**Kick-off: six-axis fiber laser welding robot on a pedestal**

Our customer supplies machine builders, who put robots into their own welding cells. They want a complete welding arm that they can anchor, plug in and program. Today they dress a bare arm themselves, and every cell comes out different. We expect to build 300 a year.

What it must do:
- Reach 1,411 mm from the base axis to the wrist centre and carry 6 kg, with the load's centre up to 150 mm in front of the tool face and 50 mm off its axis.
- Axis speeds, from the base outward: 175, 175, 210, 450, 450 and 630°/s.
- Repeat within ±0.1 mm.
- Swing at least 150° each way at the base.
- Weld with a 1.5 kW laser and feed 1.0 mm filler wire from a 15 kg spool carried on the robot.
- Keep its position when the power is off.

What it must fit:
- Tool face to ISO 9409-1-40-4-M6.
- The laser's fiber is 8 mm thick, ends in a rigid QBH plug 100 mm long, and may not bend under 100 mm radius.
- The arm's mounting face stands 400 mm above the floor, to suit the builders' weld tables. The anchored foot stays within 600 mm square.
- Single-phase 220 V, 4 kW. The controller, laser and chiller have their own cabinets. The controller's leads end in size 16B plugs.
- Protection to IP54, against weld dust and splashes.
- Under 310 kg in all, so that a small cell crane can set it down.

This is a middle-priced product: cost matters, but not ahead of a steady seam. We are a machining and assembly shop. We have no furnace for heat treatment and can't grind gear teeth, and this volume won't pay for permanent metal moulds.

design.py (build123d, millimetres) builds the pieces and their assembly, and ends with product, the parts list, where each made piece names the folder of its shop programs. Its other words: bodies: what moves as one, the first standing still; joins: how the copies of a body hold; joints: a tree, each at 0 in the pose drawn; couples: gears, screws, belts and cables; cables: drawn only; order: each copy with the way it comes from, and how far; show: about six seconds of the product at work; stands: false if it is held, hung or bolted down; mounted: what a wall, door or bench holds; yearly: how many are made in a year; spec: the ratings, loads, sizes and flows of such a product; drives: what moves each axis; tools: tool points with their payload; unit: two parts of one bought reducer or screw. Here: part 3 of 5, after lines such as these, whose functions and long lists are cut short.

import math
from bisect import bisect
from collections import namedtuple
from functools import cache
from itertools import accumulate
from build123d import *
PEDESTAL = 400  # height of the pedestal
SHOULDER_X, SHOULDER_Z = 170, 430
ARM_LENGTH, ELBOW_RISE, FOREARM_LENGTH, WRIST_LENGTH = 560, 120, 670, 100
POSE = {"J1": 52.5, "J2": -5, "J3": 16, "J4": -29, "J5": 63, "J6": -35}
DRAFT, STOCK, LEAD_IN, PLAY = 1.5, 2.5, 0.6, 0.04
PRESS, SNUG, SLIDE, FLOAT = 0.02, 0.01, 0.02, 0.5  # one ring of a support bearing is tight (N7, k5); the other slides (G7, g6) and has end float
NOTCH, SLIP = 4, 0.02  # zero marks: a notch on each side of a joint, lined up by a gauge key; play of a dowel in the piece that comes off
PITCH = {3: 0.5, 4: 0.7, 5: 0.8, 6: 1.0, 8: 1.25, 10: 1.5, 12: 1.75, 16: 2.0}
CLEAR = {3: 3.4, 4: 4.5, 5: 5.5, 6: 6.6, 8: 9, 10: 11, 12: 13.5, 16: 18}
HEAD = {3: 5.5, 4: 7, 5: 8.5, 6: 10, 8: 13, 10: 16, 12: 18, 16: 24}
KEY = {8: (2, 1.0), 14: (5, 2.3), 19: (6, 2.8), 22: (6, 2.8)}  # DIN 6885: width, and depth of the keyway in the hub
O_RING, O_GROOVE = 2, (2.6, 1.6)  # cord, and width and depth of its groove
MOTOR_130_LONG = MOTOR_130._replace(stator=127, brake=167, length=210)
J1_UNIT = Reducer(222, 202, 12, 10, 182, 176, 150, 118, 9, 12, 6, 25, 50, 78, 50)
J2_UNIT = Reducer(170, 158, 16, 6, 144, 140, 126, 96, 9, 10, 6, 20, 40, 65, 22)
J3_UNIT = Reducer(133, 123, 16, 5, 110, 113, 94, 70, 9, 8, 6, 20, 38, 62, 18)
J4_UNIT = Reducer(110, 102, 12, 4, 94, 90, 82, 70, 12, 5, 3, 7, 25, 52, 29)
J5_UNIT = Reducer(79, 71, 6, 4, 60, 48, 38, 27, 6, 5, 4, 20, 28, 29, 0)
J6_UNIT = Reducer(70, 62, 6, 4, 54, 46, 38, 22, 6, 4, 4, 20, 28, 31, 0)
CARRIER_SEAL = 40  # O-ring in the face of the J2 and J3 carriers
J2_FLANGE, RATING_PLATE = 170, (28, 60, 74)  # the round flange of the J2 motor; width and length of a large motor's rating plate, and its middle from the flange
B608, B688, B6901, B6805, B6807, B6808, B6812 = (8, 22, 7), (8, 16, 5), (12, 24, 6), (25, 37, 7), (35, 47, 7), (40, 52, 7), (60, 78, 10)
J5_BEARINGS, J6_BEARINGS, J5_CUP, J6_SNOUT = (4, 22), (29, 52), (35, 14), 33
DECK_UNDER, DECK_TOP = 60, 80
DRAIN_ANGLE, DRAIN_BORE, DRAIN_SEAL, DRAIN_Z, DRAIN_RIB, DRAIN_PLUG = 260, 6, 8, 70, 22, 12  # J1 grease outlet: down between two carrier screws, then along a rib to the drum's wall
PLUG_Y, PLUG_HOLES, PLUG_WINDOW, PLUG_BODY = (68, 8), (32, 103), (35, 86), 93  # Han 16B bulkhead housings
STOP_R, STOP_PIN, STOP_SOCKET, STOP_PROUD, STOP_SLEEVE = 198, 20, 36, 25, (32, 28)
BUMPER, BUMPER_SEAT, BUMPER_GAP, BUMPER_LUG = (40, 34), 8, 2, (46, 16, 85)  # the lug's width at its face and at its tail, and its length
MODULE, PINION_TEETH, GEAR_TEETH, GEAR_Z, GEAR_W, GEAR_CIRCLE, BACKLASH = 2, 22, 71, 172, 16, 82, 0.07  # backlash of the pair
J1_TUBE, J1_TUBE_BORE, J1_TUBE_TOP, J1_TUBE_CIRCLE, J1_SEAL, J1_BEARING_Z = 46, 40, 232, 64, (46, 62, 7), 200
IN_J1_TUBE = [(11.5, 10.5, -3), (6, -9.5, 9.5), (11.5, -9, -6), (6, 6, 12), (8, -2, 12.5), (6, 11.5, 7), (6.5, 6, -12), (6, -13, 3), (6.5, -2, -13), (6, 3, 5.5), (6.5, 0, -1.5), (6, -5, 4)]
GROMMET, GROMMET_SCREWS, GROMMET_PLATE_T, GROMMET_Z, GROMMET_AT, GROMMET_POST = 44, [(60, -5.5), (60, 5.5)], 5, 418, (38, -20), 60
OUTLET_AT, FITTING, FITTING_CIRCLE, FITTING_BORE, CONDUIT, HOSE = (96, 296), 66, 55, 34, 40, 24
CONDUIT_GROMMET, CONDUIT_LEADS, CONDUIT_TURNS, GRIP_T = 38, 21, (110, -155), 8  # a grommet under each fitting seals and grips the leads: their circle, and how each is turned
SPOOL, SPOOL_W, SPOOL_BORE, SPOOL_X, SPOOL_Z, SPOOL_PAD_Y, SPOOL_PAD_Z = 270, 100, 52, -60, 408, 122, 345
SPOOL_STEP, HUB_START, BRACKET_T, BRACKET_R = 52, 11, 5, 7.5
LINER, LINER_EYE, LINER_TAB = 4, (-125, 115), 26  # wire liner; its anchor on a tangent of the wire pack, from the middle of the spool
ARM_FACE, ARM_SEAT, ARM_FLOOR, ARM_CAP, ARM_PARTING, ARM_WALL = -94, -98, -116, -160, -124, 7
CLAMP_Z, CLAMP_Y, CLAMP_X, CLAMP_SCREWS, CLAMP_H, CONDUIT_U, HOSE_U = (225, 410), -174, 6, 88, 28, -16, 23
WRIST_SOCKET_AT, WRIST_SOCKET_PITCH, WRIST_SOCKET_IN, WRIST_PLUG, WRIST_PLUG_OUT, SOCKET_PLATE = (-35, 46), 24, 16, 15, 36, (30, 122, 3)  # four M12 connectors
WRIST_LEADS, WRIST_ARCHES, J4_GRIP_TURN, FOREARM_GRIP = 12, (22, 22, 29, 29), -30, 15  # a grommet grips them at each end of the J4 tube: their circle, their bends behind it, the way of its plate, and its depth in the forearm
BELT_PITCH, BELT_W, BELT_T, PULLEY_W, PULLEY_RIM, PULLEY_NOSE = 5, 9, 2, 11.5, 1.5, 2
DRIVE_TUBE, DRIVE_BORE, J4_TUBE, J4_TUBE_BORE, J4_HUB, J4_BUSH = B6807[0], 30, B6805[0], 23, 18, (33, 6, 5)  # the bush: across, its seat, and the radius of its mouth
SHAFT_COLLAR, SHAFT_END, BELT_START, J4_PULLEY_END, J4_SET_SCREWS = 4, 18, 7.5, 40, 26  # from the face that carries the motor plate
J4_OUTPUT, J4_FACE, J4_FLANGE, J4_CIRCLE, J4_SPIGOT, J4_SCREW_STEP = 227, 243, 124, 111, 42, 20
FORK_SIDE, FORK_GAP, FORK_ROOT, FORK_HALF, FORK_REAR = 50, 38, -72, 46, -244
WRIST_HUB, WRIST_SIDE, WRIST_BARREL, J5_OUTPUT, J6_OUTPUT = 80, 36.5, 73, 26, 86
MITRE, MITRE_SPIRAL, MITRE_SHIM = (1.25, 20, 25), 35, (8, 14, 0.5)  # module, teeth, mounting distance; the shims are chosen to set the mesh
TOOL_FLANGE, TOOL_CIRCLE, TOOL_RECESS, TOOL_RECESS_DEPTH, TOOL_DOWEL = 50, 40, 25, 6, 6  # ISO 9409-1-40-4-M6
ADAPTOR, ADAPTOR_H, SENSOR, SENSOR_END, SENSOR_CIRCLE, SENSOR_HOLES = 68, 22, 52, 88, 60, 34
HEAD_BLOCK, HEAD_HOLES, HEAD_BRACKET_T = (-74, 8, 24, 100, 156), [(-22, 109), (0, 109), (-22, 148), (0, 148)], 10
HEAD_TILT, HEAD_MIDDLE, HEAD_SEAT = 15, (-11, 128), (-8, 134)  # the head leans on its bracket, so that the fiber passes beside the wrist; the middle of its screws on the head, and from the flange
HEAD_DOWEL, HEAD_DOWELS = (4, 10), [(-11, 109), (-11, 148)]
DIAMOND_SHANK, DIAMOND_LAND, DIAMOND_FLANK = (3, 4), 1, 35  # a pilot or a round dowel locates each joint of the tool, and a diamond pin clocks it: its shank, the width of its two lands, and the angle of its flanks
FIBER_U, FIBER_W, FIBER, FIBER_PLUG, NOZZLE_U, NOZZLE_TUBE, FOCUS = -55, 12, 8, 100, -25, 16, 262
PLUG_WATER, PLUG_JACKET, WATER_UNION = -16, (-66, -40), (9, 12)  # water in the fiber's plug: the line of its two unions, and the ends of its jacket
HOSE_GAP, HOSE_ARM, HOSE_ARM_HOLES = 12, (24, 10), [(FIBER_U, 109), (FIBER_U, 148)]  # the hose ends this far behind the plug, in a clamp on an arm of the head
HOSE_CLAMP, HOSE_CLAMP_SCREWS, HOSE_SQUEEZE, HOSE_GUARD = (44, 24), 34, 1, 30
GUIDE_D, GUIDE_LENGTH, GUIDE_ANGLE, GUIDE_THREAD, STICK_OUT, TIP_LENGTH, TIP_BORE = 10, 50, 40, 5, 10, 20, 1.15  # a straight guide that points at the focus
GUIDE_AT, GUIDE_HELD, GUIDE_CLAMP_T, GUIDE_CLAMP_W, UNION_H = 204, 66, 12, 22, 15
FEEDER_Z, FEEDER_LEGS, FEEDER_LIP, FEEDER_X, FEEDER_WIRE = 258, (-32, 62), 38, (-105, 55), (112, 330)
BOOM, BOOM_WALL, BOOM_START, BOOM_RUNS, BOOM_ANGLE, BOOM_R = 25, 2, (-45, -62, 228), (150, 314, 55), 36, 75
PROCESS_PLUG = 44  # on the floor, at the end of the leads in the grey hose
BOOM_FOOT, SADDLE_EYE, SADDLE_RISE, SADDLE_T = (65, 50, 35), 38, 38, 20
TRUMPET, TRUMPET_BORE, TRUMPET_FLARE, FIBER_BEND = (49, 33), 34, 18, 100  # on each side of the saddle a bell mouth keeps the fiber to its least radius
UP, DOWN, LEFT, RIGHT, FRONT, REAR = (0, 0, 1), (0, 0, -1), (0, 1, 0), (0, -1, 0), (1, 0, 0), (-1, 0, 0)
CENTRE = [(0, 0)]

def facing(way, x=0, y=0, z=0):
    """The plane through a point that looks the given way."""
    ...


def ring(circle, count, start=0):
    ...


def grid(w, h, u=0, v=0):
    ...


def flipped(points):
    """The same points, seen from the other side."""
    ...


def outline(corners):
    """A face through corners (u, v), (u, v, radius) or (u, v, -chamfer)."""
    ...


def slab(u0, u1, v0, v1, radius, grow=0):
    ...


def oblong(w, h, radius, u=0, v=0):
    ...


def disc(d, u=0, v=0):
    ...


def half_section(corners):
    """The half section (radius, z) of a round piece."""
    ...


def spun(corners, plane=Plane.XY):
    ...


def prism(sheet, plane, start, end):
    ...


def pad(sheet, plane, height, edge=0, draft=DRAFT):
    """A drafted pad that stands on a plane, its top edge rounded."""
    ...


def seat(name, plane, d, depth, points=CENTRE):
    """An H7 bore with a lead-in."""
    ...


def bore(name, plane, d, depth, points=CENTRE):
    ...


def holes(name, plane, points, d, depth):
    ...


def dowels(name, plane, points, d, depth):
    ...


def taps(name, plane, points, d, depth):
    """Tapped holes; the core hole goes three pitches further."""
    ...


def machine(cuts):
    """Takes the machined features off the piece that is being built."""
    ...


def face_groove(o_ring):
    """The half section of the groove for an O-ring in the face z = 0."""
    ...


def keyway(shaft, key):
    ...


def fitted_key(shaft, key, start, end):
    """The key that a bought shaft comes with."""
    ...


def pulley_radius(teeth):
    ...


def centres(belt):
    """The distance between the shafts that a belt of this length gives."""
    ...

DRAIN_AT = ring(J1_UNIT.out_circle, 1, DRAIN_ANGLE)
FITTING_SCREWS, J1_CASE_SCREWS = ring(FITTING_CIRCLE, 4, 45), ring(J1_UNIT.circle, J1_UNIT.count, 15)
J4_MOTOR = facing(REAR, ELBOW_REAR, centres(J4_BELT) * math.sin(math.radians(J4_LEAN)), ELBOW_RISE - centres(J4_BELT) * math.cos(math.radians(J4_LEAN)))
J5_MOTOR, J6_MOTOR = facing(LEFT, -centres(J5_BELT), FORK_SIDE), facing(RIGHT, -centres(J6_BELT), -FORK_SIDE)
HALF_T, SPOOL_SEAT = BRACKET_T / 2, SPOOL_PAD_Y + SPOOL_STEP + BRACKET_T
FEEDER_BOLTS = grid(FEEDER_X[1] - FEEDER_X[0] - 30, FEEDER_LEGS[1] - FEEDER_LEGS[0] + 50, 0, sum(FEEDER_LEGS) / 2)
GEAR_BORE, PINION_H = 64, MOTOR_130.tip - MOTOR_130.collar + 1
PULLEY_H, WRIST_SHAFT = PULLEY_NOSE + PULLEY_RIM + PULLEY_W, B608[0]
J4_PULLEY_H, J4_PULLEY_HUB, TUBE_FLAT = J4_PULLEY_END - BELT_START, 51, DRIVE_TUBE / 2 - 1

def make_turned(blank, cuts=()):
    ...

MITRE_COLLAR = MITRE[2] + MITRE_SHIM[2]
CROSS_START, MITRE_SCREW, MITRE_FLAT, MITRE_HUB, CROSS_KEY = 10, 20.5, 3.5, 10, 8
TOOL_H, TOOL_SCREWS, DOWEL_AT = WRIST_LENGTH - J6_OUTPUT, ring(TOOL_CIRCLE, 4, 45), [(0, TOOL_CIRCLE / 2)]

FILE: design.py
SENSOR_SCREWS, SENSOR_PILOT, ADAPTOR_SEAT, SENSOR_DOWEL_ANGLE = ring(SENSOR_CIRCLE, 4), 24, 9, 45
SENSOR_DOWEL, BRACKET_DOWELS, DOWEL_IN = ring(SENSOR_CIRCLE, 1, SENSOR_DOWEL_ANGLE), ring(SENSOR_HOLES, 2), HEAD_DOWEL[1] / 2
ADAPTOR_CUTS = [holes("screw pockets", facing(UP, z=ADAPTOR_H), TOOL_SCREWS, 11, ADAPTOR_H - ADAPTOR_SEAT), holes("tool screws", facing(UP, z=ADAPTOR_SEAT), TOOL_SCREWS, CLEAR[6], ADAPTOR_SEAT),
                taps("sensor screws", facing(UP, z=ADAPTOR_H), SENSOR_SCREWS, 4, 10), dowels("diamond pin", facing(UP, z=ADAPTOR_H), SENSOR_DOWEL, DIAMOND_SHANK[0], DOWEL_IN),
                dowels("dowel", facing(DOWN), flipped(DOWEL_AT), TOOL_DOWEL + SLIP, 8)]


def adaptor_blank():
    spigot = TOOL_RECESS / 2 - PLAY / 2
    return [(0, -4), (spigot, -4, -LEAD_IN), (spigot, 0), (ADAPTOR / 2, 0, -2), (ADAPTOR / 2, ADAPTOR_H, -0.5), (SENSOR_PILOT / 2, ADAPTOR_H, -0.4), (SENSOR_PILOT / 2, ADAPTOR_H - 4), (0, ADAPTOR_H - 4)]


def make_tool_adaptor():
    return make_turned(adaptor_blank(), ADAPTOR_CUTS)


# ================================================================ Milled and bent pieces of the welding outfit
HEAD_SIDE, BRACKET_SCREWS = -HEAD_BLOCK[2], ring(SENSOR_HOLES, 4, 45)

HEAD_ON_TOOL = Pos(HEAD_SEAT[0], 0, HEAD_SEAT[1]) * Rot(0, HEAD_TILT, 0) * Pos(-HEAD_MIDDLE[0], 0, -HEAD_MIDDLE[1])
HEAD_BRACKET_FACE = Plane(Pos(0, 0, -SENSOR_END) * HEAD_ON_TOOL * facing(RIGHT, y=HEAD_SIDE).location)
HEAD_BRACKET_BACK = HEAD_BRACKET_FACE.offset(HEAD_BRACKET_T)
HEAD_BRACKET_CUTS = [holes("head screws", HEAD_BRACKET_BACK, HEAD_HOLES, CLEAR[5], HEAD_BRACKET_T), dowels("head dowel", HEAD_BRACKET_BACK, HEAD_DOWELS[:1], HEAD_DOWEL[0], HEAD_BRACKET_T + 1),
                     dowels("head diamond pin", HEAD_BRACKET_BACK, HEAD_DOWELS[1:], DIAMOND_SHANK[0], HEAD_BRACKET_T + 1),
                     holes("sensor screws", facing(DOWN), BRACKET_SCREWS, CLEAR[5], HEAD_BRACKET_T), dowels("sensor dowel", facing(DOWN), BRACKET_DOWELS[:1], HEAD_DOWEL[0], DOWEL_IN),
                     dowels("sensor diamond pin", facing(DOWN), BRACKET_DOWELS[1:], DIAMOND_SHANK[0], DOWEL_IN), holes("screw pockets", facing(UP, z=HEAD_BRACKET_T), BRACKET_SCREWS, 10, 4)]


def head_bracket_web():
    end = HEAD_SEAT[1] - SENSOR_END + 30
    return facing(RIGHT, y=HEAD_SIDE) * outline([(-31, 0), (28, 0), (28, HEAD_BRACKET_T + 4, 8), (15, end, 10), (-31, end, 10)])


def head_bracket_window():
    return HEAD_BRACKET_FACE * outline([(-27, 118, 4.5), (16, 118, 4.5), (-9, 144, 4.5)])


def make_head_bracket():
    """An angle with a tapered, windowed web, from the collision sensor to the side of the head."""
    with BuildPart() as bracket:
        extrude(head_bracket_web(), HEAD_BRACKET_T)
        extrude(head_bracket_window(), HEAD_BRACKET_T, mode=Mode.SUBTRACT)
        extrude(slab(-31, 28, HEAD_SIDE, SENSOR / 2, 0), HEAD_BRACKET_T)
        machine(HEAD_BRACKET_CUTS)
    return bracket.part


# The hose arm lies on the side of the head, beside the bracket, and reaches back past the fiber's plug: the hose's pull and twist end here, and the fiber runs on loose and straight.
HEAD_FLANK, HOSE_END = facing(RIGHT, y=HEAD_SIDE), FIBER_W - FIBER_PLUG - HOSE_GAP
HOSE_CLAMP_W, HOSE_CLAMP_HOLES = HOSE_END - HOSE_CLAMP[1] / 2, ring(HOSE_CLAMP_SCREWS, 2)
HOSE_ARM_CUTS = [holes("head screws", facing(UP, z=HOSE_ARM[1]), HOSE_ARM_HOLES, CLEAR[5], HOSE_ARM[1]),
                 taps("clamp screws", facing(UP, FIBER_U, HOSE_CLAMP_W, HOSE_ARM[1]), HOSE_CLAMP_HOLES, 5, HOSE_ARM[1] + 2)]


def make_hose_arm():
    half, wide = HOSE_ARM[0] / 2, HOSE_CLAMP[0] / 2 + 1
    side = [(half, HEAD_BLOCK[4], 5), (half, HOSE_END + 24, 30), (wide, HOSE_END, 8), (wide, HOSE_END - HOSE_CLAMP[1], 4)]
    with BuildPart() as arm:
        extrude(outline([(FIBER_U + way * u, w, r) for way in (1, -1) for u, w, r in side[::way]]), HOSE_ARM[1])
        machine(HOSE_ARM_CUTS)
    return arm.part


# The wire's line ends at the focus; in the clamp, the origin is on the nozzle's axis.
WIRE_LINE = Pos(0, 0, FOCUS - GUIDE_AT) * Rot(0, 180 + GUIDE_ANGLE, 0)
GUIDE_EYE, GUIDE_WALL = Plane(WIRE_LINE * Pos(0, 0, GUIDE_HELD)), GUIDE_D / 2 + 7
GUIDE_CLAMP_CUTS = [dowels("nozzle tube", facing(UP, z=GUIDE_CLAMP_T / 2), CENTRE, NOZZLE_TUBE, GUIDE_CLAMP_T + 1), dowels("wire guide", GUIDE_EYE.offset(GUIDE_CLAMP_T / 2), CENTRE, GUIDE_D, GUIDE_CLAMP_T + 1),
                    taps("nozzle set screw", facing(FRONT, NOZZLE_TUBE / 2 + 7), CENTRE, 4, 9), taps("guide set screw", Plane(GUIDE_EYE.location * facing(FRONT, GUIDE_WALL).location), CENTRE, 4, 9)]


def guide_clamp_outline():
    """Seen from the side: a block on the nozzle's tube, and an eye that stands square to the wire."""
    half, end = GUIDE_CLAMP_T / 2, NOZZLE_TUBE / 2 + 7
    eye = [GUIDE_EYE.from_local_coords((u, 0, w)) for u, w in ((-GUIDE_D / 2 - 4, -half), (GUIDE_WALL, -half), (GUIDE_WALL, half), (-GUIDE_D / 2 - 6, half))]
    return facing(RIGHT, y=GUIDE_CLAMP_W / 2) * outline([(end, -half, 2), (end, half, 2), (-end, half, 8), *((p.X, p.Z, r) for p, r in zip(eye, (8, 2, 2, 3))), (-end, -half, 8)])


def make_guide_clamp():
    with BuildPart() as clamp:
        extrude(guide_clamp_outline(), GUIDE_CLAMP_W)
        machine(GUIDE_CLAMP_CUTS)
    return clamp.part


GUIDE_BORE = 6 - PITCH[6]
GUIDE_CUTS = [taps(name, plane, CENTRE, 6, GUIDE_THREAD + 2) for name, plane in (("tip", facing(DOWN)), ("liner union", facing(UP, z=GUIDE_LENGTH)))]


def wire_guide_blank():
    r = GUIDE_D / 2 - PLAY / 2
    return [(GUIDE_BORE / 2, 0), (r, 0, -1), (r, GUIDE_LENGTH, -0.5), (GUIDE_BORE / 2, GUIDE_LENGTH)]


def make_wire_guide():
    """The liner runs through it, from the union that grips it to the back of the tip."""
    return make_turned(wire_guide_blank(), GUIDE_CUTS)


def bent_tube(d, inside, runs, angles, radius):
    """A tube that starts at the origin along +x and bends toward +z by each angle in turn."""
    at, way, edges = Vector(0, 0, 0), Vector(1, 0, 0), []
    for run, angle in zip(runs, [*angles, 0]):
        edges.append(Edge.make_line(at, at := at + way * run))
        if angle:
            turn = lambda v, a: v.rotate(Axis.Y, -a)
            centre = at + turn(way, math.copysign(90, angle)) * radius
            edges.append(Edge.make_three_point_arc(at, centre + turn(at - centre, angle / 2), at := centre + turn(at - centre, angle)))
            way = turn(way, angle)
    with BuildPart() as tube:
        with BuildSketch(Plane.YZ):
            Circle(d / 2)
            Circle(inside / 2, mode=Mode.SUBTRACT)
        sweep(path=Wire(edges))
    return tube.part


FOOT_BACK = FEEDER_LEGS[0] - HALF_T - BOOM_START[1]
FOOT_HOLES = [(BOOM_FOOT[0] / 2 + u, 0) for u in (-20, 20)]
BOOM_FOOT_CUTS = [bore("boom", facing(FRONT, BOOM_FOOT[0]), BOOM + 0.2, BOOM_FOOT[0] + 0.5), taps("bracket screws", facing(LEFT, y=FOOT_BACK), FOOT_HOLES, 6, 13),
                  taps("set screws", facing(RIGHT, y=FOOT_BACK - BOOM_FOOT[1]), FOOT_HOLES, 8, 15)]
BOOM_CUTS = [holes("the long set screw keys the boom here", facing(RIGHT, y=-BOOM / 2), FOOT_HOLES[1:], 8.2, 6)]


def make_boom():
    with BuildPart() as boom:
        add(bent_tube(BOOM, BOOM - 2 * BOOM_WALL, BOOM_RUNS, [BOOM_ANGLE, -BOOM_ANGLE], BOOM_R))
        machine(BOOM_CUTS)
    return boom.part


def make_boom_foot():
    with BuildPart() as foot:
        extrude(Plane.YZ * outline([(FOOT_BACK, -BOOM_FOOT[2] / 2), (FOOT_BACK, BOOM_FOOT[2] / 2), (FOOT_BACK - BOOM_FOOT[1], BOOM_FOOT[2] / 2), (FOOT_BACK - BOOM_FOOT[1], -BOOM_FOOT[2] / 2)]), BOOM_FOOT[0])
        machine(BOOM_FOOT_CUTS)
    return foot.part


SADDLE_CUTS = [bore("boom", facing(UP, z=SADDLE_T), BOOM + 0.2, SADDLE_T), seat("hose eye", facing(UP, z=SADDLE_T), SADDLE_EYE, SADDLE_T, [(0, SADDLE_RISE)]),
               taps("set screw", facing(RIGHT, 0, -24, SADDLE_T / 2), CENTRE, 8, 15), seat("hose eye, far mouth", facing(DOWN), SADDLE_EYE, 1, [(0, -SADDLE_RISE)])]


def saddle_outline():
    r = SADDLE_EYE / 2 + 6
    return outline([(-r, -24, 12), (r, -24, 12), (r, SADDLE_RISE + r, r), (-r, SADDLE_RISE + r, r)])


def make_saddle():
    with BuildPart() as saddle:
        extrude(saddle_outline(), SADDLE_T)
        machine(SADDLE_CUTS)
    return saddle.part


def trumpet_blank():
    (d, length), spigot, inside, flare = TRUMPET, SADDLE_EYE / 2 + 0.05, TRUMPET_BORE / 2, math.radians(TRUMPET_FLARE)
    foot, knee = 0.2 - SADDLE_T / 2, FIBER_BEND * math.tan(flare / 2)
    return [(inside, foot, -0.5), (spigot, foot, -LEAD_IN), (spigot, 0), (d / 2, 0, -0.5), (d / 2, length, -0.3), (inside + (length - knee) * math.tan(flare), length, 2), (inside, knee, FIBER_BEND)]


def make_hose_trumpet():
    return make_turned(trumpet_blank())


# ================================================================ Bought servo motors: the flange is z = 0, the shaft points down, the plugs lie on -x
def octagon(across, corner):
    half = across / 2
    return outline([(u * half, v * half, -corner) for u, v in ((-1, -1), (1, -1), (1, 1), (-1, 1))])


def motor_case(m):
    return octagon(m.frame - 2, 0.3 * m.frame)


def motor_holes(m):
    return [holes("flange", facing(DOWN), ring(m.circle, 4, 45), CLEAR[m.screw], m.flange)]


def plug_at(m, which):
    """Where the power lead (0) or the encoder lead (1) leaves its plug."""
    z = (m.stator - 0.2 * m.frame, (m.brake + m.length) / 2)[which]
    return (-m.frame / 2 - 13, (-18, 18)[which], z - 32) if m.frame > 80 else (-m.frame / 2 - 4, 0, z)


def plug(m, which):
    """A keyed plug in its socket: a round angled one on the large motors, a flat one on the small."""
    x, y, z = plug_at(m, which)
    if m.frame <= 80:
        return prism(oblong(13, 14, 2), facing(REAR, x, y, z), -14, 0)
    barrel = spun([(0, 0), (7, 0), (8, 8), (10, 8), (10, 20), (9, 20), (9, 42, 4), (0, 42)], facing(UP, x, y, z))
    return barrel.fuse(prism(disc(17), facing(FRONT, x, y, z + 32), 0, 0.33 * m.frame))


def motor_seal(m):
    return m.pilot + 3


def make_motor_stator(m):
    journal, room = m.shaft / 2 + 2 + PLAY, 0.24 * m.frame
    with BuildPart() as stator:
        extrude(disc(J2_FLANGE) if m is MOTOR_130_LONG else oblong(m.frame, m.frame, 1) & disc(m.circle + 2.6 * m.screw), m.flange)
        extrude(motor_case(m), m.stator)
        for way in (FRONT, LEFT, RIGHT)[:3 * (m.frame > 80)]:  # cooling flutes
            with BuildSketch(facing(way, *((m.frame / 2 - 1) * c for c in way[:2]), (m.flange + m.stator) / 2 + 3)):
                with GridLocations(0.3 * m.frame, 1, 2, 1):
                    Rectangle(4, m.stator - m.flange - 18)
            extrude(amount=-1.5, mode=Mode.SUBTRACT)
        if m.frame > 80:
            extrude(facing(FRONT, m.frame / 2 - 1, 0, RATING_PLATE[2]) * oblong(*RATING_PLATE[:2], 2), 0.8)
        revolve(half_section([(0, -m.pilot_h), (m.pilot / 2 - PLAY / 2, -m.pilot_h, -0.5), (m.pilot / 2 - PLAY / 2, 0), (0, 0)]), Axis.Z)
        add(plug(m, 0))
        revolve(half_section([(0, -m.pilot_h), (journal, -m.pilot_h), (journal, m.flange + 4), (room, m.flange + 4), (room, m.stator - 8), (journal, m.stator - 8), (journal, m.stator), (0, m.stator)]), Axis.Z, mode=Mode.SUBTRACT)
        if m.frame > 60:
            revolve(face_groove(motor_seal(m)), Axis.Z, mode=Mode.SUBTRACT)
        machine(motor_holes(m))
    return stator.part


def rotor_cuts(m):
    return [taps("end screw", facing(DOWN, z=-m.tip), CENTRE, m.end_screw, 2.5 * m.end_screw)]


def make_motor_rotor(m):
    r, journal, drum, hub = m.shaft / 2 - 0.01, m.shaft / 2 + 2, 0.24 * m.frame - 0.5, (m.stator + m.brake) / 2
    with BuildPart() as rotor:
        revolve(half_section([(0, -m.tip), (r, -m.tip, -0.4), (r, -m.collar), (journal, -m.collar), (journal, m.flange + 4.1), (drum, m.flange + 4.1), (drum, m.stator - 8.1), (journal, m.stator - 8.1),
                              (journal, hub - 2), (0.3 * m.frame, hub - 2), (0.3 * m.frame, hub + 2), (3, hub + 2), (3, m.brake + 7), (0.2 * m.frame, m.brake + 7), (0.2 * m.frame, m.brake + 8), (0, m.brake + 8)]), Axis.Z)
        add(fitted_key(m.shaft, m.key, 2 - m.tip, -m.collar - 2))
        machine(rotor_cuts(m))
    return rotor.part


def make_motor_brake(m):
    hub, journal, room = (m.stator + m.brake) / 2, m.shaft / 2 + 3, 0.3 * m.frame + 1
    with BuildPart() as brake:
        extrude(Pos(0, 0, m.stator) * octagon(m.frame - 4, 0.3 * m.frame), m.brake - m.stator)
        revolve(half_section([(0, m.stator), (journal, m.stator), (journal, hub - 2.2), (room, hub - 2.2), (room, hub + 2.2), (4, hub + 2.2), (4, m.brake), (0, m.brake)]), Axis.Z, mode=Mode.SUBTRACT)
    return brake.part


def make_motor_encoder(m):
    r = 0.41 * m.frame
    with BuildPart() as encoder:
        revolve(half_section([(0, m.brake), (r + 2, m.brake), (r + 2, m.brake + 4), (r, m.brake + 4), (r - 1, m.length, 0.07 * m.frame), (0, m.length)]), Axis.Z)
        add(plug(m, 1))
        revolve(half_section([(0, m.brake), (r - 3, m.brake), (r - 4, m.length - 3, 0.05 * m.frame), (0, m.length - 3)]), Axis.Z, mode=Mode.SUBTRACT)
    return encoder.part


# ================================================================ Bought reducers: the output face is z = 0, the input side is up
J4_INPUT = 42


def output_length(unit):
    return unit.length if unit in (J1_UNIT, J2_UNIT, J3_UNIT) else unit.back - 8


def output_cuts(unit):
    return [taps("output screws", facing(DOWN), ring(unit.out_circle, unit.out_count), unit.out_screw, 2.25 * unit.out_screw)]


def end_wall(unit):
    """The input side of a strain-wave unit's case, from its pilot inward; those of J5 and J6 have the seats for the input shaft's bearings."""
    r, end, seat_r, width = unit.output / 2 + PLAY, unit.length, B6901[1] / 2, B6901[2]
    if unit is J4_UNIT:
        return [(J4_INPUT / 2 + PLAY, end), (J4_INPUT / 2 + PLAY, end - 4), (r, end - 4)]
    if unit is J5_UNIT:
        z = J5_BEARINGS[1]
        return [(seat_r - 1.5, end), (seat_r - 1.5, z + width), (seat_r, z + width), (seat_r, z), (r, z)]
    near, far = J6_BEARINGS
    return [(J6_SNOUT / 2, end), (J6_SNOUT / 2, far + width, -LEAD_IN), (seat_r, far + width), (seat_r, far), (seat_r - 1.5, far), (seat_r - 1.5, near + width), (seat_r, near + width), (seat_r, end - 4), (r, end - 4)]


def make_reducer_case(unit, start=0):
    r, end, race = unit.output / 2 + PLAY, output_length(unit), (unit.proud + 4, unit.proud + 12)
    nose, pilot = unit.nose / 2 - PLAY / 2, unit.pilot / 2 - PLAY / 2
    outside = [(nose, unit.proud, -0.5), (nose, unit.front), (unit.flange / 2, unit.front, -0.5), (unit.flange / 2, unit.back, -0.5), (pilot, unit.back), (pilot, unit.length, -0.5)]
    inside = [(r, unit.length)] if end == unit.length else end_wall(unit)
    with BuildPart() as case:
        revolve(half_section([*outside, *inside, (r, race[1] + 0.05), (r + 4, race[1] + 0.05), (r + 4, race[0] - 0.05), (r, race[0] - 0.05), (r, unit.proud)]), Axis.Z)
        if end == unit.length:
            revolve(half_section(grid(2 * O_GROOVE[1], O_GROOVE[0], unit.pilot / 2, unit.back + 8)), Axis.Z, mode=Mode.SUBTRACT)
        machine([holes("case screws", facing(UP, z=unit.back), ring(unit.circle, unit.count, start), CLEAR[unit.screw], unit.back - unit.front)])
    return case.part


def make_reducer_output(unit):
    """The carrier of a cycloidal unit, or the flexspline of a strain-wave unit, with the inner race of the main bearing."""
    r, end, inside = unit.output / 2 - PLAY / 2, output_length(unit), unit.bore / 2
    top = [(35 + PLAY, end), (35 + PLAY, end - 18), (inside, end - 18)] if unit is J1_UNIT else [(inside, end)]
    with BuildPart() as output:
        revolve(half_section([(inside, 0, -1 if inside else 0), (r, 0, -0.5), (r, unit.proud + 4), (r + 4, unit.proud + 4), (r + 4, unit.proud + 12), (r, unit.proud + 12), (r, end), *top]), Axis.Z)
        if unit in (J2_UNIT, J3_UNIT):
            revolve(face_groove(CARRIER_SEAL), Axis.Z, mode=Mode.SUBTRACT)
        if unit is J1_UNIT:
            machine([holes("grease way", facing(UP, z=end), DRAIN_AT, DRAIN_BORE, end)])
        if unit is J5_UNIT:  # the cup, with the tail bearing's seat in its boss
            cup, seat_r, floor = J5_CUP[0] / 2 + 0.2, B688[1] / 2, J5_BEARINGS[0]
            revolve(half_section([(0, floor - 1), (seat_r - 1.2, floor - 1), (seat_r - 1.2, floor), (seat_r, floor), (seat_r, J5_CUP[1]), (cup, J5_CUP[1]), (cup, end), (0, end)]), Axis.Z, mode=Mode.SUBTRACT)
        machine(output_cuts(unit))
    return output.part


SLEEVE_CUTS = [taps("centre gear screws", facing(UP, z=GEAR_Z - DECK_TOP), ring(GEAR_CIRCLE, 6), 6, 11)]


def make_j1_input():
    foot, gear, top = J1_UNIT.length - 17.9, GEAR_Z - DECK_TOP, J1_BEARING_Z - DECK_TOP
    return make_turned([(J1_UNIT.bore / 2, foot), (35, foot), (35, gear - 11), (48, gear - 11), (48, gear), (GEAR_BORE / 2 - 0.01, gear), (GEAR_BORE / 2 - 0.01, top, -0.3), ((B6812[0] + SNUG) / 2, top),
                        ((B6812[0] + SNUG) / 2, top + B6812[2], -LEAD_IN), (J1_UNIT.bore / 2, top + B6812[2])], SLEEVE_CUTS)


def input_seat(motor, flange_z):
    """Where the head of the screw that draws an input gear onto the motor's shaft bears."""
    return flange_z - motor.tip - {8: 54, 6: 48}[motor.end_screw]


def make_input_gear(unit, motor, flange_z):
    r, hub, tip, top = unit.bore / 2 - PLAY, motor.shaft / 2 + 8, flange_z - motor.tip - 1, flange_z - motor.collar
    start, clear = input_seat(motor, flange_z), CLEAR[motor.end_screw] / 2
    with BuildPart() as gear:
        revolve(half_section([(clear, start), (r, start, -0.5), (r, unit.length + 1), (hub, unit.length + 1, -1), (hub, top, -1), (motor.shaft / 2, top, -0.4), (motor.shaft / 2, tip), (clear, tip)]), Axis.Z)
        extrude(Pos(0, 0, tip) * keyway(motor.shaft, motor.key), top - tip, mode=Mode.SUBTRACT)
    return gear.part


J4_HUB_CUTS = [taps("set screw", facing(way, *(J4_PULLEY_HUB / 2 * c for c in way[:2]), J4_UNIT.length + 1 + J4_HUB / 2), CENTRE, 5, 9) for way in (FRONT, LEFT)]


def make_j4_wave_generator():
    foot, floor, inside = output_length(J4_UNIT) + 0.5, J4_UNIT.length + 1, J4_UNIT.bore / 2
    cam, shaft, hub = J4_UNIT.output / 2 - 1, J4_INPUT / 2, J4_PULLEY_HUB / 2
    return make_turned([(inside, foot), (cam, foot), (cam, foot + 10), (shaft, foot + 10), (shaft, floor - 0.9), (hub, floor - 0.9), (hub, floor + J4_HUB), (DRIVE_TUBE / 2, floor + J4_HUB, -0.4), (DRIVE_TUBE / 2, floor), (inside, floor)], J4_HUB_CUTS)


J5_INPUT_TIP = FORK_SIDE + SHAFT_END - J5_OUTPUT
J5_INPUT_CUTS = [taps("end screw", facing(UP, z=J5_INPUT_TIP), CENTRE, 4, 10)]


JOURNAL, JOURNAL_SHOULDER = B6901[0] / 2, B6901[0] / 2 + 1.5


def shaft_end(collar, tip):
    r = WRIST_SHAFT / 2 - 0.01
    return [(JOURNAL, collar), (r, collar), (r, tip, -0.4), (0, tip)]


def make_j5_wave_generator():
    """The cam lies between the two bearings, which take the belt's pull."""
    collar, (tail, main), pin, cam, foot, end = FORK_SIDE + SHAFT_COLLAR - J5_OUTPUT, J5_BEARINGS, B688[0] / 2, J5_CUP[0] / 2, J5_CUP[1] + 0.5, output_length(J5_UNIT)
    with BuildPart() as wave:
        revolve(half_section([(0, tail), (pin, tail), (pin, tail + B688[2]), (pin + 1, tail + B688[2]), (pin + 1, foot), (cam, foot), (cam, end), (JOURNAL_SHOULDER, end), (JOURNAL_SHOULDER, main), (JOURNAL, main),
                              *shaft_end(collar, J5_INPUT_TIP)]), Axis.Z)
        add(fitted_key(WRIST_SHAFT, KEY[WRIST_SHAFT], collar + 2, J5_INPUT_TIP - 2))
        machine(J5_INPUT_CUTS)
    return wave.part


def make_j6_wave_generator():
    cam, foot, end, near, far = J6_UNIT.output / 2, output_length(J6_UNIT) + 0.2, J6_UNIT.length - 4.1, J6_BEARINGS[0], J6_BEARINGS[1] + B6901[2]
    with BuildPart() as wave:
        revolve(half_section([(0, foot), (cam, foot), (cam, end), (JOURNAL_SHOULDER, end), (JOURNAL_SHOULDER, near), (JOURNAL, near), (JOURNAL, far), (JOURNAL_SHOULDER, far), (JOURNAL_SHOULDER, far + 1), (JOURNAL, far + 1),
                              *shaft_end(J6_OUTPUT - MITRE_COLLAR, J6_OUTPUT - CROSS_START)]), Axis.Z)
        extrude(facing(FRONT, MITRE_FLAT, 0, J6_OUTPUT - MITRE_SCREW) * oblong(10, 5, 0), 2, mode=Mode.SUBTRACT)
    return wave.part


MITRE_CUTS = [taps("set screw", facing(FRONT, MITRE_HUB, 0, MITRE_SCREW), CENTRE, 4, 7)]


def make_mitre_gear(hand):
    """Spiral teeth, of the right (1) or the left hand (-1); the apex of the pitch cone is the origin."""
    module, teeth, back = MITRE
    r, toe, slant = module * teeth / 2, 0.72, math.sqrt(0.5)
    root = (r - 1.25 * module * slant, r + 1.25 * module * slant)
    flank = [(-1.35, 0.88), (-0.6, 0.87), (0, 0.75), (0.5, 0.56), (1, 0.32)]  # height and half thickness, in modules
    heel = [Vector(r + h * module * slant, side * w * module, r - h * module * slant) for side in (1, -1) for h, w in flank[::side]]
    twist = lambda k: hand * math.degrees(math.tan(math.radians(MITRE_SPIRAL)) / slant * math.log(k))
    tooth = Solid.make_loft([Wire.make_polygon([(p * k).rotate(Axis.Z, twist(k)) for p in heel]) for k in (toe, (toe + 1) / 2, 1)])
    with BuildPart() as gear:
        revolve(half_section([(4, root[1] * toe), (root[0] * toe, root[1] * toe), root, (MITRE_HUB, root[1] + 1.5), (MITRE_HUB, back, -0.5), (4, back)]), Axis.Z)
        add([tooth.rotate(Axis.Z, 360 * k / teeth) for k in range(teeth)])
        machine(MITRE_CUTS)
    return gear.part


def make_belt(belt):
    """The back of the belt, from the motor's pulley at the origin to the driven one on +x; its teeth lie in the grooves."""
    a, b, length = pulley_radius(belt[1]), pulley_radius(belt[2]), centres(belt)
    lean = math.asin((b - a) / length)

    def loop(grow):
        ends = [[Vector(x - (r + grow) * math.sin(lean), side * (r + grow) * math.cos(lean)) for side in (1, -1)] for x, r in ((0, a), (length, b))]
        return Face(Wire([Edge.make_three_point_arc(ends[0][0], (-a - grow, 0), ends[0][1]), Edge.make_line(ends[0][1], ends[1][1]),
                          Edge.make_three_point_arc(ends[1][1], (length + b + grow, 0), ends[1][0]), Edge.make_line(ends[1][0], ends[0][0])]))

    with BuildPart() as band:
        extrude(loop(BELT_T), BELT_W, dir=UP)
        extrude(loop(0), BELT_W, dir=UP, mode=Mode.SUBTRACT)
    return band.part


# ================================================================ Standard parts
@cache
def make_screw(standard, d, length):
    r, head, key = d / 2, HEAD[d] / 2, {3: 2.5, 4: 3, 5: 4, 6: 5, 8: 6, 10: 8, 12: 10, 16: 14}[d]
    shank, tip = [(0, -length), (r, -length, -min(0.12 * d, 0.6))], d
    if standard == "ISO4762":
        top = [(r, 0), (head, 0), (head, d, -0.09 * d), (0, d)]
    elif standard == "ISO7380":
        head, tip, key = {3: 2.85, 4: 3.8, 5: 4.75, 8: 7}[d], 0.55 * d, {3: 2, 4: 2.5, 5: 3, 8: 5}[d]
        top = [(r, 0), (head, 0), (head, 0.15 * tip), (0.9 * head, 0.4 * tip), (0.42 * head + 0.15, tip), (0, tip)]
    else:
        top, tip, key = [(r, 0), (0, 0)], 0, d / 2
    with BuildPart() as screw:
        revolve(half_section(shank + top), Axis.Z)
        with BuildSketch(Plane.XY.offset(tip)):
            RegularPolygon(key / 2, 6, major_radius=False)
        extrude(amount=-0.55 * (tip or 0.7 * d), mode=Mode.SUBTRACT)
    return screw.part


def make_nut(d):
    """With a nylon insert."""
    across, height, top = {6: (10, 5.2, 7), 12: (18, 10.8, 14.4)}[d]
    with BuildPart() as nut:
        with BuildSketch():
            RegularPolygon(across / 2, 6, major_radius=False)
            Circle(d / 2, mode=Mode.SUBTRACT)
        extrude(amount=height)
        revolve(half_section([(d / 2, height), (0.47 * across, height), (0.4 * across, top), (d / 2, top)]), Axis.Z)
    return nut.part


def make_ring(inside, outside, height):
    return make_turned(grid((outside - inside) / 2, height, (outside + inside) / 4, height / 2))


def race(bearing):
    return bearing[0] + 0.32 * (bearing[1] - bearing[0])


def ball_row(bearing, play=0):
    """The balls lock the two rings together."""
    r, high, width = race(bearing) / 2 + play, 0.12 * (bearing[1] - bearing[0]), bearing[2]
    return [(r, 0.3 * width - play), (r + high, 0.3 * width - play), (r + high, 0.7 * width + play), (r, 0.7 * width + play)] * (bearing[0] > 25)


def make_inner_ring(bearing):
    r, outside, width = bearing[0] / 2, race(bearing) / 2, bearing[2]
    return make_turned([(r, 0), (outside, 0), *ball_row(bearing), (outside, width), (r, width)])


def make_outer_ring(bearing):
    """With the shields, which stand back from both faces."""
    inside, rim, width = race(bearing) / 2 + 0.03, bearing[1] / 2 - 0.15 * (bearing[1] - bearing[0]), bearing[2]
    return make_turned([(inside, 0.3), (rim, 0.3), (rim, 0), (bearing[1] / 2, 0), (bearing[1] / 2, width), (rim, width), (rim, width - 0.3), (inside, width - 0.3), *ball_row(bearing, 0.03)[::-1]])


def make_o_ring(inside):
    with BuildPart() as o_ring:
        Torus((inside + O_RING) / 2, O_RING / 2)
    return o_ring.part


def make_lip_seal(seal):
    inside, outside, width = seal[0] / 2, seal[1] / 2 + 0.1, seal[2]
    return make_turned([(outside, 0), (outside, width), (inside + 1, width), (inside - 0.2, 2), (inside + 1.5, 1), (inside + 2.5, width - 2), (outside - 2, width - 2), (outside - 2, 0)])


def make_key():
    with BuildPart() as key:
        with BuildSketch():
            SlotOverall(CROSS_KEY - PLAY, KEY[8][0] - PLAY / 2, rotation=90)
        extrude(amount=KEY[8][0])
    return key.part


def make_dowel(d, length):
    return make_turned([(0, 0), (d / 2, 0, -d / 10), (d / 2, length, -d / 10), (0, length)])


def make_diamond_pin():
    """Its shank is pressed in up to the head. The head is relieved along x, which points to the pilot or the round dowel."""
    d, shank = HEAD_DOWEL[0], DIAMOND_SHANK[0] + SNUG
    land = math.sqrt(d ** 2 - DIAMOND_LAND ** 2) / 2
    waist = DIAMOND_LAND / 2 + land * math.tan(math.radians(DIAMOND_FLANK))
    with BuildPart() as pin:
        revolve(half_section([(0, -DIAMOND_SHANK[1]), (shank / 2, -DIAMOND_SHANK[1], -shank / 10), (shank / 2, 0), (d / 2, 0), (d / 2, DOWEL_IN, -d / 10), (0, DOWEL_IN)]), Axis.Z)
        with BuildSketch():
            Polygon((waist, 0), (DIAMOND_LAND / 2, land), (d, land), (d, -land), (DIAMOND_LAND / 2, -land), align=None)
            mirror(about=Plane.YZ)
        extrude(amount=DOWEL_IN, dir=UP, mode=Mode.SUBTRACT)
    return pin.part


def make_stop_sleeve():
    (d, top), inside = STOP_SLEEVE, STOP_PIN / 2 - 0.2
    return make_turned([(inside, 0, -1), (d / 2, 0), (d / 2, top, 4), (0, top), (0, STOP_PROUD), (inside, STOP_PROUD)])


def make_bumper():
    return make_turned([(CLEAR[10] / 2, 0), (BUMPER[0] / 2, 0), (BUMPER[0] / 2, BUMPER[1], 3), (9, BUMPER[1]), (9, BUMPER_SEAT), (CLEAR[10] / 2, BUMPER_SEAT)])


def post_cuts(d, length):
    return [taps("screw", facing(UP, z=length), CENTRE, d, 2 * d + 1)]


def make_standoff(d, length):
    with BuildPart() as post:
        with BuildSketch():
            RegularPolygon({3: 5.5, 5: 8}[d] / 2, 6, major_radius=False)
        extrude(amount=length)
        extrude(disc(d), -d - 1)
        machine(post_cuts(d, length))
    return post.part


def make_plug_housing():
    end = PLUG_BODY / 2 - 4.5
    with BuildPart() as housing:
        extrude(oblong(43, PLUG_HOLES[1] + 10, 4), 4)
        extrude(oblong(41, PLUG_BODY, 5), 28)
        extrude(oblong(PLUG_WINDOW[0] - 1, PLUG_WINDOW[1] - 1, 2), -14)  # the keyed insert
        for side in (-1, 1):  # locking lever
            extrude(facing(FRONT, side * 21.5 - 1.5) * outline([(6 - end, 12, 3), (end - 6, 12, 3), (end, 44, 3), (end - 12, 44, 3), (end - 18, 24, 4), (18 - end, 24, 4), (12 - end, 44, 3), (-end, 44, 3)]), 3)
        extrude(Pos(0, 0, 28) * oblong(41.2, PLUG_BODY + 7, 0), 20, mode=Mode.SUBTRACT)
        machine([holes("screws", facing(UP, z=4), grid(*PLUG_HOLES), CLEAR[4], 4)])
    return housing.part


def make_plug_hood():
    with BuildPart() as hood:
        add(pad(oblong(41, PLUG_BODY, 5), facing(UP, z=28), 62, 7, 2))
        revolve(half_section([(0, 90), (15, 90), (15, 96), (13, 96), (13, 108, 4), (0, 108)]), Axis.Z)
    return hood.part


SOCKET_END = SOCKET_PLATE[2] + 7


def make_wrist_socket():
    return make_turned([(0, -WRIST_SOCKET_IN), (6, -WRIST_SOCKET_IN, -1), (6, -4), (9.5, -4, -0.5), (9.5, 0), (8, 0), (8, SOCKET_END, -0.5), (0, SOCKET_END)])


def make_wrist_socket_nut():
    with BuildPart() as nut:
        with BuildSketch():
            RegularPolygon(9.5, 6, major_radius=False)
            Circle(8, mode=Mode.SUBTRACT)
        extrude(amount=3)
    return nut.part


def make_wrist_plug():
    """Slim enough to pass the J4 guard tube beside the other three leads."""
    r = WRIST_PLUG / 2
    return make_turned([(0, SOCKET_END), (r, SOCKET_END, -0.5), (r, SOCKET_END + 11, -0.5), (r - 1.5, SOCKET_END + 11), (r - 2.5, WRIST_PLUG_OUT), (0, WRIST_PLUG_OUT)])


def make_earth_terminal():
    with BuildPart() as terminal:
        extrude(slab(-12, 5.5, -5.5, 5.5, 5.4) - disc(CLEAR[6]), 1)
        add(prism(disc(5.5), facing(REAR, -9, 0, 3), 0, 11))
    return terminal.part


def make_process_plug():
    r = PROCESS_PLUG / 2
    with BuildPart() as connector:
        revolve(half_section([(0, 0), (HOSE / 2 + 2, 0), (r - 4, 24), (r - 4, 62), (r, 62, -1), (r, 90, -1), (r - 3, 90), (r - 3, 78), (0, 78)]), Axis.Z)
        extrude(Pos(0, 0, 78) * oblong(4, 5, 0, r - 4), 12)  # key
    return connector.part


# The places of the eight leads that go up the arm, and of the four that go on to the wrist
IN_CONDUIT, IN_FOREARM = [*CENTRE, *ring(CONDUIT_LEADS, 7)], [ring(WRIST_LEADS, 1, angle)[0] for angle in (135, 45, 225, 315)]
GROMMET_FACES = (-7, GROMMET_PLATE_T + 4)


def last_leads(places):
    return [(lead[0], *place) for lead, place in zip(IN_J1_TUBE[-len(places):], places)]


def make_grommet(blank, leads):
    """It is split, closed round the leads and pressed into its hole, which squeezes it on to them."""
    with BuildPart() as grommet:
        revolve(half_section(blank), Axis.Z)
        for d, u, v in leads:
            extrude(disc(d, u, v), 2 * GRIP_T, both=True, mode=Mode.SUBTRACT)
    return grommet.part


def make_plate_grommet(leads):
    r, (low, high) = GROMMET / 2 + 0.3, GROMMET_FACES
    return make_grommet([(0, low), (r, low, -1.5), (r, GROMMET_PLATE_T), (r + 3, GROMMET_PLATE_T), (r + 3, high, 1), (0, high)], leads)


def make_seat_grommet(d, leads):
    return make_grommet([(0, 0), (d / 2 + 0.3, 0, -1), (d / 2 + 0.3, GRIP_T, -1), (0, GRIP_T)], leads)


def make_boom_cap():
    r = BOOM / 2 - BOOM_WALL + 0.25
    return make_turned([(0, 3), (BOOM / 2 - 0.2, 3, 2), (BOOM / 2 - 0.2, 0), (r, 0), (r, -10, -0.8), (r - 2, -10), (r - 2, 0), (0, 0)])


FITTING_H = 28


def make_conduit_fitting():
    return make_turned([(FITTING_BORE / 2, 0), (FITTING / 2, 0), (FITTING / 2, 4), (23, 4), (23, FITTING_H, -1), (CONDUIT / 2 + 0.2, FITTING_H), (CONDUIT / 2 + 0.2, 8), (FITTING_BORE / 2, 8)],
                       [holes("screws", facing(UP, z=4), FITTING_SCREWS, CLEAR[4], 4)])

def make_clamp_half():
    with BuildPart() as half:
        extrude(oblong(CLAMP_SCREWS + 18, 20, 5), CLAMP_H)
        for u, d in ((CONDUIT_U, CONDUIT), (HOSE_U, HOSE)):
            extrude(facing(RIGHT, u, 15, CLAMP_H) * disc(d), 30, mode=Mode.SUBTRACT)
        machine([holes("screws", facing(UP, z=CLAMP_H), [(u * CLAMP_SCREWS / 2, 0) for u in (-1, 1)], CLEAR[6], CLAMP_H)])
    return half.part


def make_hose_clamp_half():
    """The halves close on each other, so that they grip the hose by its wall and can't crush what is in it."""
    high = HEAD_BLOCK[2]
    with BuildPart() as half:
        extrude(oblong(*HOSE_CLAMP, 5), high)
        extrude(facing(RIGHT, z=high) * disc(HOSE - HOSE_SQUEEZE), HOSE_CLAMP[1], both=True, mode=Mode.SUBTRACT)
        machine([holes("screws", facing(UP, z=high), HOSE_CLAMP_HOLES, CLEAR[5], high)])
    return half.part


# ================================================================ Bought welding equipment
def make_spool_spindle():
    end = HUB_START + SPOOL_W - 10
    return make_turned([(0, -20), (6, -20, -0.6), (6, 0), (22, 0), (22, 4), (10, 4), (10, end), (16, end), (16, end + 6), (0, end + 6)])


def make_spool_hub():
    r, end = SPOOL_BORE / 2 - 0.2, HUB_START + SPOOL_W
    return make_turned([(10.05, 4.05), (45, 4.05), (45, HUB_START), (r, HUB_START), (r, end + 14), (17, end + 14), (17, end - 10.05), (10.05, end - 10.05)])


def make_spool_nut():
    r = SPOOL_BORE / 2 - 0.2
    with BuildPart() as nut:
        revolve(half_section([(r, 0), (36, 0), (36, 3), (33, 3), (32, 18, 4), (0, 18), (0, 15), (r, 15)]), Axis.Z)
        with BuildSketch(Plane.XY.offset(4)):
            with PolarLocations(36, 10):
                Circle(5.5)
        extrude(amount=14, mode=Mode.SUBTRACT)
    return nut.part


def make_spool():
    r, inside, core = SPOOL / 2, SPOOL_BORE / 2, 85
    with BuildPart() as spool:
        revolve(half_section([(inside, 0), (r, 0, 1), (r, 5), (core, 5), (core, SPOOL_W - 5), (r, SPOOL_W - 5), (r, SPOOL_W, 1), (inside, SPOOL_W)]), Axis.Z)
        for z in (0, SPOOL_W - 46):  # pockets between the ribs of the core
            with BuildSketch(Plane.XY.offset(z)):
                Circle(core - 4)
                Circle(inside + 12, mode=Mode.SUBTRACT)
                with PolarLocations(core / 2, 8):
                    Rectangle(core, 4, mode=Mode.SUBTRACT)
            extrude(amount=46, mode=Mode.SUBTRACT)
    return spool.part


WIRE_PACK = 244


def make_wire():
    return make_ring(170, WIRE_PACK, SPOOL_W - 10)


FEEDER_MOTOR, FEEDER_SCREWS = facing(RIGHT, 0, 43, 50), grid(68, 68)
FEEDER_CUTS = [holes("bolts", facing(UP, z=4), FEEDER_BOLTS, CLEAR[6], 4), taps("motor screws", FEEDER_MOTOR, FEEDER_SCREWS, 5, 12)]


def make_feeder():
    """Roll housing with its door and pressure knobs, on a base plate; the origin is on the bracket's top, in the middle of its length."""
    length, y, z = FEEDER_X[1] - FEEDER_X[0], FEEDER_WIRE[0], FEEDER_WIRE[1] - FEEDER_Z
    with BuildPart() as feeder:
        extrude(slab(-length / 2, length / 2, FEEDER_LEGS[0] - FEEDER_LIP, FEEDER_LEGS[1] + FEEDER_LIP, 6), 4)
        extrude(facing(RIGHT, y=135) * slab(-56, 56, 4, 118, 8), 92)
        extrude(facing(LEFT, y=135) * slab(-48, 48, -108, -14, 8), 5)
        for u in (-26, 26):
            revolve(Pos(u, y, 0) * half_section([(0, 118), (5, 118), (5, 122), (10, 122), (10, 136, 3), (0, 136)]), Axis((u, y, 0), UP))
        for way in (FRONT, REAR):  # inlet and outlet of the wire
            add(spun([(0, 56), (13, 56), (13, 66), (7, 70), (7, 84), (0, 84)], facing(way, 0, y, z)))
        machine(FEEDER_CUTS)
    return feeder.part


def make_feeder_motor():
    ribs = [p for k in range(6) for p in ((36, 22 + 10 * k), (39, 23 + 10 * k), (39, 27 + 10 * k), (36, 28 + 10 * k))]
    with BuildPart() as gear_motor:
        extrude(oblong(82, 82, 7), 16)
        revolve(half_section([(0, 16), (36, 16), *ribs, (36, 92, 6), (8, 92), (8, 102, 2), (0, 102)]), Axis.Z)  # it ends in the gland of its lead
        machine([holes("flange", facing(UP, z=16), FEEDER_SCREWS, CLEAR[5], 16)])
    return gear_motor.part


SENSOR_CUTS = [holes("flange", facing(UP, z=8), SENSOR_SCREWS, CLEAR[4], 8), taps("bracket screws", facing(UP, z=SENSOR_END - ADAPTOR_H), BRACKET_SCREWS, 5, 12),
               dowels("adaptor dowel", facing(UP, z=8), SENSOR_DOWEL, HEAD_DOWEL[0] + SLIP, 8), dowels("bracket dowels", facing(UP, z=SENSOR_END - ADAPTOR_H), BRACKET_DOWELS, HEAD_DOWEL[0] + SLIP, DOWEL_IN + 1)]


def make_collision_sensor():
    r, end = SENSOR / 2, SENSOR_END - ADAPTOR_H
    return make_turned([(0, -3), (SENSOR_PILOT / 2 - PLAY / 2, -3, -0.5), (SENSOR_PILOT / 2 - PLAY / 2, 0), (ADAPTOR / 2, 0), (ADAPTOR / 2, 8, -0.5), (r, 8), (r, end - 20, -2), (r - 5, end - 20),
                        (r - 5, end - 14), (r, end - 14, -1), (r, end, -1), (0, end)], SENSOR_CUTS)


# The beam comes down through the collimator, crosses over two mirrors and leaves through the focus lens, the window and the nozzle
BEAM_W, LENS, FOCUS_END = (HEAD_BLOCK[3] + HEAD_BLOCK[4]) / 2, 20, HEAD_BLOCK[4] + 30
LENS_AT = [(FIBER_U, 0, 76), (NOZZLE_U, 0, HEAD_BLOCK[4] + 4), (NOZZLE_U, 0, HEAD_BLOCK[4] + 19)]
WATER, WATER_V, GAS = facing(REAR, HEAD_BLOCK[0], 0, BEAM_W - 10), 16, facing(LEFT, 0, 17, HEAD_BLOCK[4] + 8)
WOBBLE_CUTS = [taps("bracket and hose arm screws", HEAD_FLANK, HEAD_HOLES + HOSE_ARM_HOLES, 5, 10), dowels("dowels", HEAD_FLANK, HEAD_DOWELS, HEAD_DOWEL[0] + SLIP, DOWEL_IN + 1)]
QBH, QBH_IN = 14, 14


def make_head_block():
    u0, u1, half, w0, w1 = HEAD_BLOCK
    with BuildPart() as block:
        extrude(Pos(0, 0, w0) * slab(u0, u1, -half, half, 4), w1 - w0)
        add(spun([(0, 0), (17, 0), (17, 22), (14, 22), (14, 32, 2), (0, 32)], facing(FRONT, u1, 0, BEAM_W + 4)))  # housing of a mirror motor
        add(spun([(0, 0), (15, 0), (15, 16, 2), (0, 16)], facing(LEFT, FIBER_U + 6, half, BEAM_W)))  # and of the other
        add([prism(disc(6.5, u, v), facing(LEFT, y=half), 0, 1.5) for u, v in grid(u1 - u0 - 14, w1 - w0 - 12, (u0 + u1) / 2, -BEAM_W)])  # screw heads of the lid
        add([prism(disc(WATER_UNION[0], u), WATER, 0, WATER_UNION[1]) for u in (-WATER_V, WATER_V)])  # water unions, and the channel round the mirrors
        add([*(prism(disc(4, u), WATER, u0 + 4, WATER_UNION[1]) for u in (-WATER_V, WATER_V)), prism(disc(3.5), facing(LEFT, -7, 0, WATER.origin.Z), -WATER_V, WATER_V)], mode=Mode.SUBTRACT)
        add(prism(slab(FIBER_U - 11, NOZZLE_U + 11, -11, 11, 2), Plane.XY, BEAM_W - 11, BEAM_W + 11), mode=Mode.SUBTRACT)
        add([prism(disc(LENS - 3, FIBER_U), Plane.XY, w0, BEAM_W), prism(disc(LENS - 3, NOZZLE_U), Plane.XY, BEAM_W, w1)], mode=Mode.SUBTRACT)
        machine(WOBBLE_CUTS)
    return block.part


def make_collimator():
    w, lens_w = HEAD_BLOCK[3], LENS_AT[0][2]
    with BuildPart() as collimator:
        extrude(Pos(0, 0, w - 46) * oblong(34, 34, 3), 46)
        revolve(half_section([(0, FIBER_W), (9, FIBER_W), (9, FIBER_W + 10), (13, FIBER_W + 12), (13, FIBER_W + 26), (15, FIBER_W + 26), (15, w - 46), (0, w - 46)]), Axis.Z)  # QBH socket
        revolve(half_section([(0, FIBER_W), (QBH / 2, FIBER_W), (QBH / 2, FIBER_W + QBH_IN), (3, FIBER_W + QBH_IN), (LENS / 2 - 1.5, lens_w), (LENS / 2, lens_w), (LENS / 2, lens_w + 3), (LENS / 2 - 1.5, lens_w + 3), (LENS / 2 - 1.5, w), (0, w)]), Axis.Z, mode=Mode.SUBTRACT)
    return collimator.part


PLUG_PORTS = (PLUG_JACKET[0] - WATER_UNION[1], PLUG_JACKET[1] + WATER_UNION[1])


def make_fiber_plug():
    rear, front = PLUG_JACKET
    with BuildPart() as connector:
        revolve(half_section([(0, QBH_IN), (QBH / 2, QBH_IN, -0.5), (QBH / 2, 0), (10, 0, -1), (10, front + 10, -1), (8, front + 10), (8, front + 4), (10, front + 4, -1), (10, rear - 4, -1), (8, rear - 4),
                              (FIBER / 2 + 1, -FIBER_PLUG), (0, -FIBER_PLUG)]), Axis.Z)
        extrude(Pos(0, 0, rear) * slab(PLUG_WATER - 6, 0, -6, 6, 2), front - rear)
        add(prism(disc(WATER_UNION[0], PLUG_WATER), Plane.XY, *PLUG_PORTS))
        revolve(half_section(grid(4, front - rear - 4, 6, (rear + front) / 2)), Axis.Z, mode=Mode.SUBTRACT)
        for port, z, way in zip(PLUG_PORTS, (rear + 5, front - 5), (1, -1)):  # from each union to its end of the jacket
            add([prism(disc(4, PLUG_WATER), Plane.XY, port, z + 3 * way), prism(disc(3.5), facing(REAR, z=z), 6, -PLUG_WATER)], mode=Mode.SUBTRACT)
    return connector.part


def make_wire_tip():
    r = TIP_BORE / 2
    return make_turned([(r, 0), (1.5, 0), (4, 8), (4, TIP_LENGTH), (3, TIP_LENGTH), (3, TIP_LENGTH + GUIDE_THREAD, -0.4), (1.5, TIP_LENGTH + GUIDE_THREAD), (r, TIP_LENGTH + GUIDE_THREAD - 2)])


def make_liner_union():
    with BuildPart() as union:
        with BuildSketch():
            RegularPolygon(5, 6, major_radius=False)
        extrude(amount=8)
        revolve(half_section([(0, -GUIDE_THREAD), (3, -GUIDE_THREAD, -0.4), (3, 0), (4.8, 0), (4.8, UNION_H - 3), (3.5, UNION_H - 3), (3.5, UNION_H - 1.5), (4.8, UNION_H - 1.5), (4.8, UNION_H), (0, UNION_H)]), Axis.Z)
        extrude(disc(LINER + 0.1), UNION_H, both=True, mode=Mode.SUBTRACT)
    return union.part


def make_focus_unit():
    w, r, end = HEAD_BLOCK[4], NOZZLE_TUBE / 2 - PLAY, FOCUS - 30
    with BuildPart() as unit:
        extrude(Pos(0, 0, w) * oblong(34, 34, 3), FOCUS_END - w)
        extrude(facing(LEFT, 0, 17, LENS_AT[2][2] + 1.5) * oblong(26, 9, 2), 6)  # drawer of the protective window
        extrude(GAS * disc(9), 10)  # gas union; the gas comes in under the window
        add([prism(disc(4), GAS, -5, 10), prism(disc(3, 0, 13.5), Plane.XY, w + 8, w + 27), prism(disc(2.8), facing(LEFT, z=w + 25), 0, 13.5)], mode=Mode.SUBTRACT)
        revolve(half_section([(0, FOCUS_END), (r, FOCUS_END), (r, end), (0, end)]), Axis.Z)
        revolve(half_section([(0, w), (LENS / 2 - 1.5, w), (LENS / 2 - 1.5, FOCUS_END - 3), (5.5, FOCUS_END), (5.5, end), (0, end)]), Axis.Z, mode=Mode.SUBTRACT)
        add([prism(disc(LENS), Plane.XY, at[2], at[2] + 3) for at in LENS_AT[1:]], mode=Mode.SUBTRACT)
    return unit.part


def make_nozzle():
    return make_turned([(5.5, 0), (7.9, 0), (7.9, 8), (3, 24), (2, 24)])


def make_lens():
    return make_turned([(0, 0), (LENS / 2, 0), (LENS / 2, 3), (0, 3)])


def make_mirror():
    with BuildPart() as glass:
        extrude(oblong(20, 22, 0), -2)
    return glass.part


BASE = Pos(0, 0, PEDESTAL) * Rot(0, 0, 180)
TURRET = BASE * Rot(0, 0, POSE["J1"])
ARM = TURRET * Pos(SHOULDER_X, 0, SHOULDER_Z) * Rot(0, POSE["J2"], 0)
ELBOW = ARM * Pos(0, 0, ARM_LENGTH) * Rot(0, POSE["J3"], 0)
FOREARM = ELBOW * Pos(FOREARM_LENGTH, 0, ELBOW_RISE) * Rot(POSE["J4"], 0, 0)
WRIST = FOREARM * Rot(0, POSE["J5"], 0)
TOOL = WRIST * Rot(POSE["J6"], 0, 0) * facing(FRONT, WRIST_LENGTH).location
LINK = {"base": BASE, "turret": TURRET, "lower arm": ARM, "elbow": ELBOW, "forearm": FOREARM, "wrist head": WRIST, "tool": TOOL}


def on(link, plane, height=0, turn=0):
    return link * plane.location * Pos(0, 0, height) * Rot(0, 0, turn)


def spots(place, points, height=0):
    return [place * Pos(u, v, height) for u, v in points]


def under(place, depth=0):
    """The same place, looking the other way."""
    return place * facing(DOWN, z=-depth).location


def radial(place, radius, z, ways=(FRONT, LEFT)):
    return [on(place, facing(way, radius * way[0], radius * way[1], z)) for way in ways]


# The case and the output of each reducer, the motors, and the faces that carry the belt drives
J1_AT, J1_OUT = TURRET * Pos(0, 0, DECK_TOP), BASE * Pos(0, 0, DECK_TOP)
J2_AT, J2_OUT = on(TURRET, facing(LEFT, SHOULDER_X, ARM_SEAT, SHOULDER_Z)), on(ARM, facing(LEFT, y=ARM_SEAT))
J3_AT, J3_OUT = on(ELBOW, facing(LEFT, y=ARM_SEAT)), on(ARM, facing(LEFT, 0, ARM_SEAT, ARM_LENGTH))
J4_AT, J4_OUT = on(ELBOW, facing(REAR, J4_OUTPUT, 0, ELBOW_RISE)), on(FOREARM, facing(REAR, J4_OUTPUT - FOREARM_LENGTH))
J5_AT, J5_OUT = on(FOREARM, facing(LEFT, y=J5_OUTPUT)), on(WRIST, facing(LEFT, y=J5_OUTPUT))
J6_AT, J6_OUT = on(WRIST, facing(REAR, J6_OUTPUT)), under(TOOL, TOOL_H)
J4_DRIVE, J5_DRIVE, J6_DRIVE = on(ELBOW, J4_MOTOR, turn=180), on(FOREARM, J5_MOTOR), on(FOREARM, J6_MOTOR, turn=-90)
